**Background**
Laboratories that work with air-displacement pipettes keep tips in the maker's reusable box. They need a sealed throw-away refill pack of 96 pipette tips, 5 to 300 µL, that restocks the box in one go without anyone touching a tip. The pack is clean, not sterile.

**Goals**
- Present 96 tips, 8 x 12 at 9 mm pitch, for single and eight-channel pipettes.
- Hold 300 µL with at least 5 mm of air below the pipette; show 50 and 100 µL within 5%.
- Seal with no more than 20 N a tip, eight at once, with the tips in the box.
- Keep every tip in place whichever way up the pack travels.
- Open by hand at 3 to 15 N, and show that it has been opened.
- Fit into the box with no more than 15 N, stay there in use, and come free by hand when empty.

**Constraints**
- 1,000,000 packs a year.
- Pack within 165 x 145 x 70 mm and 75 g.
- Shipping and storage up to 50 °C. Whatever enters the box must bear 121 °C steam for 20 minutes, and water, ethanol and bleach.
- Tip length 53 ± 0.3 mm, to which the pipettes are adjusted.
- Pipette cone: 4.75 mm across its end, widening 0.07 mm per mm, entering 7 mm. The ejector sleeve is 7.4 mm outside.
- Reusable box: 115.2 x 81.2 mm inside, walls 1.1 mm. The middle of each long wall has an opening 26 mm long and 3 mm high, its upper edge 1.2 mm below the wall's top.
- The maker is a cleanroom plastics firm with moulding, extrusion, sheet forming, film converting, printing and automated assembly. Toolmakers, metalworkers, rubber moulders and carton suppliers are within reach.

# The design

**Two lives, two sets of loads**

In transport the pack carries only itself, about 0.64 N. In the reusable box an eight-channel pipette presses with 8 x 20 = 160 N, and steam at 121 °C follows if the user sterilises. So I split the pack. What enters the box is stiff and heat-proof; what stays behind is as light as possible.

A moulded box with its own lid would do both jobs. With 1 mm polypropylene (PP) walls and about 45,000 mm² of surface it weighs some 41 g. A formed PET tub and a film lid weigh about 21 g. The moulded box would bring the pack to about 85 g, over the limit of 75 g.

Tips could also hang in a formed PET tray that moves to the box. PET softens near 70 °C, so steam rules that out. The tips therefore hang in a moulded PP carrier plate, which rests in a PET tub under a sealed film.

**A deck that eight tips can push on**

The plate spans the box's 81 mm width. A flat slab 1.2 mm thick, with 110 mm of its length sharing the load, would sag 5 x 160 x 81³ / (384 x 1300 x 15.8) = 54 mm. The holes take away nearly half its stiffness as well, so to stay under 1 mm it needs about 5.5 mm of thickness. With rim and skirt it then weighs some 33 g, and the pack passes 75 g.

I keep the deck at 1.2 mm and put the material in depth. Five cross ribs and three long ribs, 18 mm apart, run between the holes and leave four holes to a cell. They are up to 12.3 mm deep, 0.9 mm thick at the deck and 0.7 at the foot. With the skirt, the plate weighs about 19 g.

What matters is that all eight tips seal. The socket offers 0.04 / 0.07 = 0.57 mm of wedging travel. I estimate 0.8 mm of sag at the inner tips and 0.4 at the outer ones, a difference inside that travel. A loading test must confirm it. Only 0.17 mm, or 0.012 mm of press, is left for the inner tips, so the socket's moulding tolerance must be worked into this before release.

**Hanging a tip without wedging it**

The tip's body tapers at about 3.4° a side where it passes the deck. If it hung by that taper it would jam, since friction holds up to about 14°. So the hole, 5.8 mm with a 6.2 mm mouth, clears the body by about 0.2 mm a side. The weight rests on the ends of eight collar ribs, 7.0 mm across. The tip can shift by 0.2 mm, and its 6.2 mm mouth still catches the 4.75 mm cone.

**Sealing on one millimetre**

A socket tight over all 7 mm would need too much force. A simple hoop estimate gives 1300 x (0.04 / 4.75) x 0.48 / 2.4 = 2.2 MPa. Over 1 mm of length that is about 33 N of normal force, or 8 N of friction at 0.25. Seven millimetres would take over 50 N.

The cone therefore seals on a 1 mm band just above its end. Higher up the socket is 0.04 mm wider and only steadies the cone. The wall beside the band stretches too, so I expect 13 to 19 N in practice.

Below the socket the bore holds 359 µL. At 300 µL the liquid stands 39 mm up and the cone's end 46 mm up. The bore changes taper at exactly 50 and 100 µL, where a 0.06 mm step outside makes a ring.

**Clicking into the box**

The plate's rim sits on the box's wall. Thirty gussets fit inside with 0.1 mm a side, and their ends slope to lead the plate in.

In the middle of each long side the skirt runs down, turns up in a U 0.8 mm thick and ends in a finger pad. A bead on the outer leg reaches 0.7 mm into the wall's opening. The bead rises about half a millimetre as the leg bends, so its crest lies 0.8 mm below the opening's upper edge and can pass before the rim seats.

The pad stands 3.7 mm above the wall and can move 2.7 mm before it meets the skirt. That draws the bead back by about 1 mm, more than the 0.7 it holds by.

**A thin tub with stiff walls**

The plate's rim rests on a step in the tub, with 1 mm a side to the chamber round it. The tips' points hang 9.3 mm above the floor.

The walls are only 0.25 mm thick. Flutes 1.8 mm deep raise their bending stiffness from 0.25³ / 12 = 0.0013 to about 0.25 x 1.8² / 8 = 0.10 mm⁴ per mm of width, some 78 times. There are 17 flutes on each long wall and 10 on each end.

Along the long sides only 7 to 8 mm separates deck and chamber wall, too little for a finger. A pocket at each tab opens this to 14 mm and clears the tab.

**A lid that lets go before it tears**

A PET film welded straight to the tub would tear: 0.1 mm of film bears about 5.5 N per mm. A printed heat-seal lacquer parts at 0.6 N per mm instead.

The sealed band is 3.5 mm wide and lies just inside a groove in the flange. Outside it about 6 mm of film stays loose at the sides and 10 mm at the corners, for the fingers. Peeling two seams aslant takes 0.6 x 2 x 3.5 / cos 45° = 6 N, and a corner about 10 N. The seal does not close again, which shows that the pack was opened.

The film lies 0.55 mm above the tips. Upside down, plate and tips drop by that much and the film's slight bulge, while each tip reaches 45 mm below the top of its hole.

**Making a million**

- **Tips:** 96 million a year call for injection moulding. With 64 cavities and an 8 s cycle that is 3,300 hours. The bore and the outside taper so that core and cavity draw straight.
- **Plate:** injection moulded in an open-and-shut tool. The cavity reaches down through the notches to form each U. The parting steps down 0.2 mm to the bead's crest, so no slides are needed. Four windows in the skirt are open below for the core.
- **Tub:** thermoformed from 0.7 mm PET sheet with a plug. Its surface is about 2.4 times the sheet it comes from, so the average is 0.7 / 2.4 = 0.29 mm. Walls lean 3° to 4°, and the edges at floor, step and flange are rounded by 0.7 mm or more.
- **Lid:** die-cut from lacquered film.

Resin, green masterbatch, sheet, film and lacquer are bought; there are no bought components.

**Assembly**

Tips drop into the plate from above. The loaded plate goes down onto the tub's step with its tabs in the pockets. The film is laid on and heat-sealed, and samples are peeled.

**Check against the brief**

- **Array:** met; 96 holes at 9 mm pitch, with 0.2 mm of play for each tip.
- **Air at 300 µL:** met, 6.9 mm against the 5 asked.
- **Range down to 5 µL:** to be tested, with a 0.5 mm orifice.
- **Marks:** nominally exact; moulded accuracy to be tested.
- **Tip length:** 53 mm nominal; the ± 0.3 is to be gauged.
- **Sealing within 20 N, eight at once:** to be tested. The estimate of 13 to 19 N leaves little margin at high friction.
- **Tips kept in place:** met; they can move 0.55 mm plus the film's slight bulge, against 45 mm of tip below the top of the hole.
- **Opening force:** to be tested, 6 to 10 N expected. It depends on the lacquer.
- **Shows opening:** met; a peeled seal stays open.
- **Box fit:** to be tested; about 10 N to click in and 5.5 N a pad to free. The catches' hold in use isn't shown yet and needs a pull test. The 0.1 mm a side must still be set against the moulding tolerance over 115 mm.
- **No tip touched:** to be tried by hand; the fingers grip the skirt about 1.7 mm outside the nearest collars.
- **Size:** met, 148 x 128 x 63.2 mm within 165 x 145 x 70.
- **Mass:** met by calculation, about 65 g of the 75 allowed.
- **Heat and chemicals:** to be tested. PP suits steam, water, ethanol and bleach, but the plate's fit after steam is not yet proven. PET suits 50 °C storage.
- **Volume:** met for the tips, at 3,300 hours a year. For plate, tub and lid, cavities and cycle times have yet to be worked out.

The weakest spot is the tub's floor corners. If the plug carries too little sheet down they could thin to about 0.10 mm, so the first tubs must be gauged there, and the plug reshaped if they are that thin.

design.py (build123d, millimetres) builds the pieces and their assembly, and ends with product, the parts list, where each made piece names the folder of its shop programs. Its other words: bodies: what moves as one, the first standing still; joins: how the copies of a body hold; joints: a tree, each at 0 in the pose drawn; after: joints that move first; holds_by: the pair that keeps a setting, or hand, or load; loose: taken away before the rest moves; flexible: thin and springy; stops: copies that meet at the end of a range; order: each copy with the way it comes from, and how far; show: about six seconds of the product at work; comes_out: pulls right out; flexes: a piece that bends as the hinge; limbs: a latch, tab or flap that bends as part of its piece; yearly: how many are made in a year; spec: the ratings, loads, sizes and flows of such a product.

FILE: design.py
"""Sealed refill pack of 96 pipette tips, 5-300 uL: tub, carrier plate, tips and peel lid."""
from math import cos, isclose, pi, radians, sin, tan

from build123d import *


PITCH, COLUMNS, ROWS = 9, 12, 8  # pitch 9, for multichannel pipettes

# Tub: outside sizes, each storey's at its foot
SHEET, FLANGE_T, TUB_WALL = 0.7, 0.5, 0.25  # the sheet, and what forming leaves of it in the flange and in the walls
FLANGE_L, FLANGE_W, FLANGE_R, FLANGE_Z = 148, 128, 8, 62.6
GROOVE_IN, GROOVE_W, GROOVE_D, GROOVE_R = 4, 3.6, 1, 14  # stiffens the flange and parts the seal from the lid's loose margin
CHAMBER_L, CHAMBER_W, CHAMBER_R, CHAMBER_DRAFT, STEP_Z = 124.5, 88.5, 6, 4, 43.8
POCKET_L, POCKET_OUT, POCKET_FLARE, POCKET_R, POCKET_Z = 29, 6, 15, 2, 37
WELL_L, WELL_W, WELL_R, WELL_DRAFT, FLOOR_R = 112.5, 73, 4, 3, 3
LEDGE_Z, LEDGE = 22.5, 0.25  # ledge across the corners; a deeper one would not strip off the tool
SIDE_FLUTES, END_FLUTES, FLUTE_PITCH = 17, 10, 5.35
SIDE_FLUTE_OUT, END_FLUTE_OUT, FLUTE_R, FLUTE_ARC, TOE_R = 2.5, 2, 2.1, 68, 1.8
RUN_OUT_R, RUN_OUT_ARC = 2.5, 48  # each row of flutes eases into the wall
BLEND_R, STEP_R = 1, 0.7

# Lid
FILM, LACQUER = 0.1, 0.006  # lidding film and the peelable heat-seal lacquer on its underside
SEAL_W, PEEL = 3.5, 0.6  # the sealed band just inside the groove, and the N a mm at which the lacquer parts

# Carrier plate
RIM_L, RIM_W, RIM_R, RIM_H, WALL, DRAFT = 122, 86, 5, 3, 1.2, 1
DECK_L, DECK_W, DECK_R, DECK_H, EDGE_R = 110, 74, 2.5, 10.5, 0.6
HOLE, HOLE_MOUTH, LEAD_IN = 5.8, 6.2, 0.5  # tip hole 200
RIB, RIB_PITCH, RIB_DRAFT, RIB_DROP, ROOT_R = 0.9, 2 * PITCH, 0.5, 3, 0.4  # crossed ribs under the deck
BOX_L, BOX_W = 115, 81  # over the gussets, which enter the maker's own reusable box with 0.1 a side; its wall ends inside the lip
GUIDE_IN, GUIDE_ANGLE = 1, 58  # gussets, skirt and ribs end on a slope that starts this far inside the rim and leads the plate into the box
TAB_L, TAB_DROP, NOTCH_L, SHUT_DRAFT = 24, 6, 26, 3
TAB_T, TAB_R, PAD_Z = 0.8, 2, 5.5  # the tab turns up in a U and ends in a finger pad above the box's wall
BEAD, BEAD_RAMP, BEAD_LAND, BEAD_BACK = 0.8, 1, 0.4, 0.4  # catches in the box's wall; its back slopes along its swing
BEAD_Z = -0.2  # the crest, which rises as the tab bends and must still pass under the catch before the rim seats
WINDOW, WINDOW_X, WINDOW_Z = 5, 21.5, 7

# Tip: holds 360 uL below its socket
TIP_L, ORIFICE, TIP_WALL = 53, 0.5, 0.35
POINT_WALL = 0.25
MOUTH, SOCKET_TAPER, SOCKET_L, SEAT = 5.2, 0.07, 10, 7  # socket of tip 200; tip cone 200 seats with 0.04 of press
BAND, RELIEF = 1, 0.04  # the cone seals on a band above its end; higher up the socket is eased and only steadies it
COLLAR_D, COLLAR_H, NECK_D, LIP_D, LIP_H, LIP_FLARE = 6.4, 8, 5.5, 7.4, 0.4, 1
COLLAR_RIBS, COLLAR_RIB_W, COLLAR_RIB_D = 8, 0.7, 7.1  # their ends stand on the deck
MARKS, MARK_STEP = [(50, 3.0), (100, 3.7)], 0.06  # microlitres and the bore there

PLATE_Z, LID_Z = STEP_Z + TUB_WALL, FLANGE_Z + FLANGE_T
TAB_Y = DECK_W / 2 + (RIM_H + TAB_DROP - TAB_R) * tan(radians(DRAFT)) + TAB_R - TAB_T  # the middle of the U, whose inner leg continues the skirt
TIP_Z = PLATE_Z + DECK_H + COLLAR_H - TIP_L
ON_FOOT = (Align.CENTER, Align.CENTER, Align.MIN)


def lean(height, angle):
    return height * tan(radians(angle))


def inner_edges(part, level):
    """The inner edges of one level face, counted from the bottom."""
    return part.faces().filter_by(Plane.XY).sort_by(Axis.Z)[level].inner_wires()[0].edges()


def storey(outline, draft, foot, top, edge, inset):
    """One drafted storey of the tub with a rounded foot, inset from its outside."""
    with BuildPart() as part:
        with BuildSketch(Plane.XY.offset(foot + inset)):
            add(outline)
            if inset:
                offset(amount=-inset)
        extrude(amount=top - foot - inset, taper=-draft)
        if edge:
            fillet(part.edges().group_by(Axis.Z)[0], edge - inset)
    return part.part


def flutes(count, reach, inset):
    """A row of round flutes with rounded toes, its crests at y = reach on the floor, leaning with the wall."""
    radius, arc = FLUTE_R - inset, radians(FLUTE_ARC)
    half, crest = radius * sin(arc), TOE_R - inset
    flank = crest - radius * (1 - cos(arc))
    centres = [(i - (count - 1) / 2) * FLUTE_PITCH for i in range(count)]
    with BuildPart() as row:
        with BuildSketch(Plane.XY.offset(inset - TOE_R)):
            with BuildLine():
                arcs = [ThreePointArc((x - half, flank), (x, crest), (x + half, flank)) for x in centres]
                for left, right in zip(arcs, arcs[1:]):
                    TangentArc(left @ 1, right @ 0, tangent=left % 1)
                ease = JernArc(arcs[-1] @ 1, arcs[-1] % 1, RUN_OUT_R + inset, RUN_OUT_ARC)
                run = Line(ease @ 1, ease @ 1 + (ease % 1) * FLOOR_R)
                back = (run @ 1).X, -2 * FLOOR_R
                mirror([ease, run, Polyline(run @ 1, back, (0, back[1]))], about=Plane.YZ)
            make_face()
        extrude(amount=STEP_Z + BLEND_R)
        fillet(row.edges().group_by(Axis.Z)[0].sort_by(Axis.Y)[3:], TOE_R - inset)
    return Location((0, reach - TOE_R, TOE_R), (-WELL_DRAFT, 0, 0)) * row.part


def tub_form(inset=0, gauge=0):
    """The tub filled solid: its outside, or with the wall's inset and the flange's gauge the room in it."""
    top, depth = FLANGE_Z + gauge, (CHAMBER_W - WELL_W) / 2 + POCKET_OUT
    with BuildSketch() as plan:
        with Locations((0, WELL_W / 2)):
            Trapezoid(POCKET_L + 2 * lean(depth, POCKET_FLARE), depth, 90 - POCKET_FLARE, align=(Align.CENTER, Align.MIN))
        fillet(plan.vertices().group_by(Axis.Y)[-1], POCKET_R)
    pocket = storey(plan.sketch, CHAMBER_DRAFT, POCKET_Z, top, BLEND_R, inset)
    chamber = storey(RectangleRounded(CHAMBER_L, CHAMBER_W, CHAMBER_R), CHAMBER_DRAFT, STEP_Z, top, BLEND_R, inset)
    floor = RectangleRounded(WELL_L, WELL_W, WELL_R)
    waist = offset(floor, lean(LEDGE_Z, WELL_DRAFT) - LEDGE)
    lower = storey(floor, WELL_DRAFT, 0, LEDGE_Z - inset, FLOOR_R, inset)
    upper = storey(waist, WELL_DRAFT, LEDGE_Z - 2 * inset, STEP_Z + 2 * BLEND_R, 0, inset)
    side = flutes(SIDE_FLUTES, WELL_W / 2 + SIDE_FLUTE_OUT, inset)
    end = flutes(END_FLUTES, WELL_L / 2 + END_FLUTE_OUT, inset).rotate(Axis.Z, 90)
    track = Pos(0, 0, top) * RectangleRounded(FLANGE_L - 2 * GROOVE_IN, FLANGE_W - 2 * GROOVE_IN, GROOVE_R).wire()
    with BuildPart() as well:
        add([lower, upper])
        with PolarLocations(0, 2):
            add([side, end])
    with BuildPart() as form:  # every edge that the sheet is drawn over is rounded
        add([chamber, pocket, pocket.rotate(Axis.Z, 180)])
        seams = new_edges(chamber, pocket, pocket.rotate(Axis.Z, 180), combined=form.part)
        fillet([edge for edge in seams if abs(edge.center().Y) > WELL_W / 2 + BLEND_R and edge.center().Z < top - BLEND_R], BLEND_R + inset)
        head = form.part
        add(well.part)
        fillet(new_edges(head, well.part, combined=form.part), STEP_R + inset)
        with BuildSketch(Plane.XY.offset(top)):
            RectangleRounded(FLANGE_L, FLANGE_W, FLANGE_R)
        extrude(amount=FLANGE_T)
        fillet(inner_edges(form, -2), BLEND_R + inset)
        with BuildSketch(Plane(track @ 0, x_dir=(track % 0).cross(Vector(0, 0, 1)), z_dir=track % 0)):
            Trapezoid(GROOVE_W - gauge / 2, GROOVE_D, 45, align=(Align.CENTER, Align.MIN))
        sweep(path=track)
    return form.part


def make_tub():
    outside, room = tub_form(), tub_form(TUB_WALL, FLANGE_T)
    with BuildPart() as tub:
        add(outside)
        add(room, mode=Mode.SUBTRACT)
    return tub.part


def make_lid():
    with BuildPart() as lid:
        with BuildSketch():
            RectangleRounded(FLANGE_L, FLANGE_W, FLANGE_R)
        extrude(amount=FILM)
    return lid.part


def plate_form():
    """Rim and raised deck, filled solid."""
    with BuildPart() as form:
        for length, width, radius, foot, top in ((RIM_L, RIM_W, RIM_R, 0, RIM_H), (DECK_L, DECK_W, DECK_R, RIM_H, DECK_H)):
            with BuildSketch(Plane.XY.offset(foot)):
                RectangleRounded(length, width, radius)
            extrude(amount=top - foot, taper=DRAFT)
            fillet(form.edges().group_by(Axis.Z)[-1], EDGE_R)
        fillet(inner_edges(form, 1), ROOT_R)
    return form.part


def tab_section():
    """One tab's section (y, z), and that of the gap between its legs."""
    foot, gap, land = TAB_R - TAB_DROP, TAB_R - TAB_T, BEAD_Z - BEAD_LAND
    skirt, face = TAB_Y - gap - lean(PAD_Z - foot, DRAFT), BOX_W / 2
    with BuildSketch(Plane.YZ) as room:
        with BuildLine():
            bend = ThreePointArc((TAB_Y - gap, foot), (TAB_Y, foot - gap), (TAB_Y + gap, foot))
            Polyline(bend @ 1, (2 * TAB_Y - skirt, PAD_Z), (skirt, PAD_Z), bend @ 0)
        make_face()
    with BuildSketch(Plane.YZ) as tab:
        with BuildLine():
            bend = ThreePointArc((TAB_Y - TAB_R, foot), (TAB_Y, -TAB_DROP), (TAB_Y + TAB_R, foot))
            Polyline(bend @ 1, (face, land - BEAD_RAMP), (face + BEAD - lean(BEAD_LAND, DRAFT), land), (face + BEAD, BEAD_Z),
                     (face, BEAD_Z + BEAD_BACK), (face - lean(PAD_Z, DRAFT), PAD_Z), (TAB_Y, PAD_Z), (DECK_W / 2 - TAB_T, 0), bend @ 0)
        make_face()
    return tab.sketch, room.sketch


def along_tabs(section):
    """A section drawn out along the tab on both long sides, its ends drafted from the rim's foot."""
    below, above = TAB_L / 2 - lean(TAB_DROP, SHUT_DRAFT), TAB_L / 2 - lean(PAD_Z, SHUT_DRAFT)
    with BuildPart() as zone:
        extrude(section, amount=TAB_L, both=True)
        with BuildSketch(Plane.XZ):
            Polygon((below, -TAB_DROP), (TAB_L / 2, 0), (above, PAD_Z), (-above, PAD_Z), (-TAB_L / 2, 0), (-below, -TAB_DROP), align=None)
        extrude(amount=RIM_W, both=True, mode=Mode.INTERSECT)
        mirror(about=Plane.XZ)
    return zone.part


def notches():
    """The gaps in the rim round the tabs."""
    with BuildPart() as gaps:
        with BuildSketch():
            with GridLocations(0, DECK_W + 2 * lean(RIM_H, DRAFT) + PITCH, 1, 2):
                RectangleRounded(NOTCH_L, PITCH, EDGE_R)
        extrude(amount=PAD_Z, taper=-DRAFT)
    return gaps.part


def windows():
    """Four posts that rise through the long sides of the skirt."""
    with BuildPart() as posts:
        with BuildSketch(Plane.XY.offset(-RIB_DROP)):
            with GridLocations(2 * WINDOW_X, DECK_W - WALL, 2, 2):
                Rectangle(WINDOW, 3 * WALL)
        extrude(amount=WINDOW_Z + RIB_DROP, taper=SHUT_DRAFT)
        fillet(posts.edges().group_by(Axis.Z)[-1].filter_by(Axis.Y), EDGE_R)
    return posts.part


def holes():
    """The holes for the tips, each with a lead-in and draft."""
    with BuildPart() as hole:
        with BuildSketch(Plane.XZ):
            Polygon((0, -WALL), (HOLE / 2, -WALL), (HOLE / 2 + lean(WALL - LEAD_IN, DRAFT), -LEAD_IN), (HOLE_MOUTH / 2, 0), (0, 0), align=None)
        revolve(axis=Axis.Z)
    return [Pos(0, 0, DECK_H) * place * hole.part for place in GridLocations(PITCH, PITCH, COLUMNS, ROWS)]


def make_plate():
    under_rim, under_deck = RIM_H - WALL, DECK_H - WALL
    outside, openings, (tabs, gaps) = plate_form(), [notches(), windows(), *holes()], map(along_tabs, tab_section())
    with BuildPart() as guide:  # skirt and gussets below the rim, sloping in
        with BuildSketch(Plane.XY.offset(under_rim)):
            RectangleRounded(DECK_L, DECK_W, DECK_R)
            with Locations([place for place in GridLocations(PITCH, 0, COLUMNS - 1, 1) if abs(place.position.X) > NOTCH_L / 2]):
                Rectangle(RIB, BOX_W)
            with GridLocations(0, PITCH, 1, ROWS - 1):
                Rectangle(BOX_L, RIB)
        extrude(amount=-under_rim - RIB_DROP, taper=RIB_DRAFT)
        with BuildSketch(Plane.XY.offset(under_rim)):  # cheeks beside the notches
            Rectangle(NOTCH_L + 2 * WALL, BOX_W)
        extrude(amount=-under_rim, taper=DRAFT)
        with BuildSketch(Plane.XY.offset(under_rim)):
            Rectangle(RIM_L - 2 * GUIDE_IN, RIM_W - 2 * GUIDE_IN)
        extrude(amount=-under_rim - RIB_DROP, taper=GUIDE_ANGLE, mode=Mode.INTERSECT)
    with BuildPart() as cells:  # the room between the ribs, which widens downward
        wider = 2 * lean(under_deck + RIB_DROP, RIB_DRAFT)
        with BuildSketch(Plane.XY.offset(-RIB_DROP)):
            RectangleRounded(DECK_L - 2 * WALL + wider, DECK_W - 2 * WALL + wider, DECK_R - WALL)
            with GridLocations(RIB_PITCH, 0, COLUMNS // 2 - 1, 1):
                Rectangle(RIB - wider, DECK_W, mode=Mode.SUBTRACT)
            with GridLocations(0, RIB_PITCH, 1, ROWS // 2 - 1):
                Rectangle(DECK_L, RIB - wider, mode=Mode.SUBTRACT)
        extrude(amount=under_deck + RIB_DROP, taper=RIB_DRAFT)
        fillet(cells.edges() - cells.edges().group_by(Axis.Z)[0], ROOT_R)
    with BuildPart() as plate:
        add(outside)
        with BuildSketch():
            RectangleRounded(RIM_L - 2 * WALL, RIM_W - 2 * WALL, RIM_R - WALL)
        extrude(amount=under_rim, taper=DRAFT, mode=Mode.SUBTRACT)
        fillet(plate.faces().filter_by(Plane.XY).sort_by(Axis.Z)[1].edges(), ROOT_R)
        chamfer(inner_edges(plate, 0), LEAD_IN)
        add(guide.part)
        roots = plate.edges().filter_by(Plane.XY).filter_by(lambda edge: isclose(edge.center().Z, under_rim))
        fillet([edge for edge in roots if abs(edge.center().X) < BOX_L / 2 - ROOT_R and abs(edge.center().Y) < BOX_W / 2 - ROOT_R], ROOT_R)
        add([cells.part, *openings], mode=Mode.SUBTRACT)
        add(tabs)
        add(gaps, mode=Mode.SUBTRACT)
    return plate.part


def tip_bore():
    """The bore as (radius, height), from the orifice to the mouth; the cones change at the marks."""
    points, held = [(ORIFICE / 2, 0)], 0
    for volume, bore in MARKS:
        (low, z), high = points[-1], bore / 2
        points.append((high, z + 3 * (volume - held) / (pi * (low ** 2 + low * high + high ** 2))))
        held = volume
    socket = [(SOCKET_L, 0), (SEAT - BAND, 0), (SEAT - BAND - LEAD_IN, RELIEF), (LEAD_IN, RELIEF), (0, 2 * LEAD_IN)]
    return points + [((MOUTH - SOCKET_TAPER * depth + wider) / 2, TIP_L - depth) for depth, wider in socket]


def make_tip():
    bore, shoulder, lip = tip_bore(), TIP_L - COLLAR_H, TIP_L - LIP_H
    outside = [(ORIFICE / 2 + POINT_WALL, 0)]
    for radius, z in bore[1:1 + len(MARKS)]:  # each mark is a fine step
        outside += [(radius + TIP_WALL - MARK_STEP / 2, z), (radius + TIP_WALL + MARK_STEP / 2, z)]
    outside += [(bore[1 + len(MARKS)][0] + TIP_WALL + MARK_STEP / 2, TIP_L - SOCKET_L), (NECK_D / 2, shoulder),
                (COLLAR_D / 2, lip - LIP_FLARE), (LIP_D / 2, lip), (LIP_D / 2, TIP_L)]
    with BuildPart() as tip:
        with BuildSketch(Plane.XZ):
            Polygon((0, 0), *outside, (0, TIP_L), align=None)
        revolve(axis=Axis.Z)
        with BuildSketch(Plane.XY.offset(lip)):
            with PolarLocations(0, COLLAR_RIBS // 2, start_angle=180 / COLLAR_RIBS, angular_range=180):
                Rectangle(COLLAR_RIB_D, COLLAR_RIB_W)
        extrude(amount=shoulder - lip, taper=RIB_DRAFT)
        with BuildSketch(Plane.XZ):
            Polygon((0, 0), (0, TIP_L), *bore[::-1], align=None)
        revolve(axis=Axis.Z, mode=Mode.SUBTRACT)
    return tip.part


if __name__ == "__main__":
    tip = make_tip()
    assembly = Compound(children=[
        Location((0, 0, 0)) * make_tub(),  # Tub-1
        Location((0, 0, PLATE_Z)) * make_plate(),  # Carrier plate-1
        *[Location((0, 0, TIP_Z)) * place * tip for place in GridLocations(PITCH, PITCH, COLUMNS, ROWS)],  # Tip
        Location((0, 0, LID_Z)) * make_lid(),  # Lid-1
    ])

PLATE, TIPS = "Carrier plate-1", [f"Tip-{n + 1}" for n in range(COLUMNS * ROWS)]
FIRST_TIP = [-PITCH * (COLUMNS - 1) / 2, -PITCH * (ROWS - 1) / 2, TIP_Z + TIP_L]
SKIRT = [0, -DECK_W / 2, PLATE_Z + (PAD_Z + DECK_H) / 2]  # where a finger in the pocket meets the plate
UP, OPEN, PEELED, LIFT = [0, 0, 1], 150, 180, 60
TAB_FOOT, TAB_BEND = TAB_R - TAB_DROP, 16  # the pad swings about the U until it meets the skirt, and draws the bead back by 1
SEAL_Y = FLANGE_W / 2 - GROOVE_IN - (GROOVE_W + SEAL_W) / 2  # the rear seam
RUNNING, CORNER = round(PEEL * 2 * SEAL_W / cos(pi / 4)), round(PEEL * 5 * SEAL_W)  # N to peel two seams aslant, and a corner of the band

product = {
    "name": "Refill pack of 96 pipette tips, 5-300 uL",
    "yearly": 1000000,
    "pieces": {
        "Tub": {"folder": "tub", "material": "PET", "finish": "clear"},
        "Carrier plate": {"folder": "carrier_plate", "material": "PP medical", "finish": "#18b67e plastic"},
        "Tip": {"folder": "tip", "material": "PP medical", "finish": "clear"},
        "Lid": {"folder": "lid", "material": "PET", "finish": "#fafafc plastic", "flexible": True},
    },
    "bodies": {"tub": ["Tub-1"], "lid": ["Lid-1"], "plate": [PLATE, *TIPS[1:]], "tip": TIPS[:1]},
    # A hot tool melts the lid's lacquer, not the PET, onto the land inside the groove; margin and corners stay loose to start the peel
    "joins": [["Lid-1", "Tub-1", "glue"],
              *[[name, PLATE, "rests"] for name in TIPS[1:]]],  # each lifts out as the first does
    "joints": [
        # The film peels along a moving line, can come right off and never seals again
        {"name": "peel", "type": "hinge", "on": "tub", "moves": "lid", "at": [0, SEAL_Y, LID_Z + FILM], "axis": [-1, 0, 0],
         "range": [0, PEELED], "flexes": "Lid-1", "holds_by": "hand"},
        {"name": "lift", "type": "slide", "on": "tub", "moves": "plate", "at": [0, 0, PLATE_Z], "axis": UP,
         "range": [0, LIFT], "comes_out": True, "holds_by": "hand", "after": {"peel": OPEN}},
        {"name": "pick", "type": "slide", "on": "plate", "moves": "tip", "at": FIRST_TIP, "axis": UP,
         "range": [0, TIP_L], "loose": True, "after": {"peel": OPEN}},
    ],
    "stops": [{"joint": "lift", "at": 0, "between": [PLATE, "Tub-1"]}, {"joint": "pick", "at": 0, "between": ["Tip-1", PLATE]}],
    "limbs": [{"name": name, "of": PLATE, "at": [0, side * (TAB_Y + TAB_R - TAB_T), PLATE_Z + TAB_FOOT], "axis": [side, 0, 0], "range": [0, TAB_BEND],
               "after": {"peel": OPEN, "lift": LIFT},  # the tabs are worked in the reusable box
               "box": [[-(TAB_L + NOTCH_L) / 4, side * TAB_Y, TAB_FOOT], [(TAB_L + NOTCH_L) / 4, side * RIM_W / 2, DECK_H]]}
              for name, side in (("front tab", -1), ("rear tab", 1))],
    "order": [
        {"put": ["Tub-1"]},
        {"group": "loaded plate", "steps": [{"put": [PLATE]}, {"put": TIPS, "from": UP, "travel": TIP_L}]},
        {"put": ["@loaded plate"], "from": UP, "travel": LIFT},
        {"put": ["Lid-1"], "from": UP, "travel": 10},
    ],
    "show": [{"move": {"peel": OPEN}, "seconds": 2}, {"move": {"lift": LIFT}, "seconds": 1.5},
             {"move": {"lift": 0}, "seconds": 1}, {"move": {"pick": TIP_L}, "seconds": 1.5}],
    "spec": {
        "size": [FLANGE_L, FLANGE_W, LID_Z + FILM], "grams": 65,
        "mates": [["Tip-1", "tip 200"], [PLATE, "tip hole 200"], [PLATE, "pitch 9"]],
        "wetted": TIPS[:1], "meets": ["water", "ethanol", "bleach", "autoclave"],  # tub and lid stay out of the autoclave
        # Eight tips picked at 20 N each. In use the reusable box bears this, not the tub
        "loads": [{"on": PLATE, "newtons": 160, "way": [0, 0, -1], "at": [0, 0, PLATE_Z + DECK_H]}],
        "acts": [
            {"act": "lift", "mate": "bench", "grip": "Tub-1", "at": [0, -WELL_W / 2 - SIDE_FLUTE_OUT - lean(LEDGE_Z, WELL_DRAFT), LEDGE_Z],
             "by": ["weight"], "curve": [[0, 0.64], [100, 0.64]], "source": "worked"},
            {"act": "seal peel", "joint": "peel", "from": 0, "to": PEELED, "grip": "Lid-1", "hold": "Tub-1",
             "at": [FLANGE_R - FLANGE_L / 2, -FLANGE_W / 2, LID_Z + FILM], "by": ["adhesive"],
             "curve": [[0, 0], [5, RUNNING], [15, CORNER], [30, RUNNING], [OPEN, RUNNING], [PEELED, CORNER]], "source": "worked"},
            {"act": "lift plate out", "joint": "lift", "from": 0, "to": LIFT, "grip": PLATE, "at": SKIRT, "hold": "Tub-1",
             "by": ["weight"], "curve": [[0, 0.43], [LIFT, 0.43]], "source": "worked"},
            {"act": "latch plate in its box", "mate": "reusable box", "grip": PLATE, "at": SKIRT, "by": ["front tab", "rear tab"],
             "curve": [[0, -0.43], [31.7, -0.43], [33.2, 10], [33.4, 3], [34.6, 3], [34.7, 0], [34.9, 0], [35, 25]], "source": "worked"},
            {"act": "tip on", "mate": "tip cone 200", "grip": "Tip-1", "at": FIRST_TIP, "hold": PLATE, "by": ["taper of the socket"],
             "curve": [[0, 0], [6.4, 0], [SEAT, 16]], "source": "worked: 0.04 of press on the sealing band"},
            # The pipette's cone carries the tip out, not fingers
            {"act": "draw tip from plate", "joint": "pick", "from": 0, "to": TIP_L, "grip": "Tip-1", "at": FIRST_TIP, "hold": PLATE,
             "by": ["weight"], "curve": [[0, 0.003], [TIP_L, 0.003]], "source": "worked"},
            {"act": "tip eject", "mate": "tip cone 200", "grip": "Tip-1", "at": FIRST_TIP, "by": ["taper of the socket"],
             "curve": [[0, 0], [0.1, 12], [0.6, 0], [4, 0]], "source": "worked"},
            {"act": "press tab to free plate", "joint": "front tab", "from": 0, "to": TAB_BEND, "grip": PLATE,
             "at": [0, -BOX_W / 2, PLATE_Z + PAD_Z - WALL], "by": ["front tab"], "curve": [[0, 0], [TAB_BEND, 5.5]], "source": "worked"},
        ],
    },
}
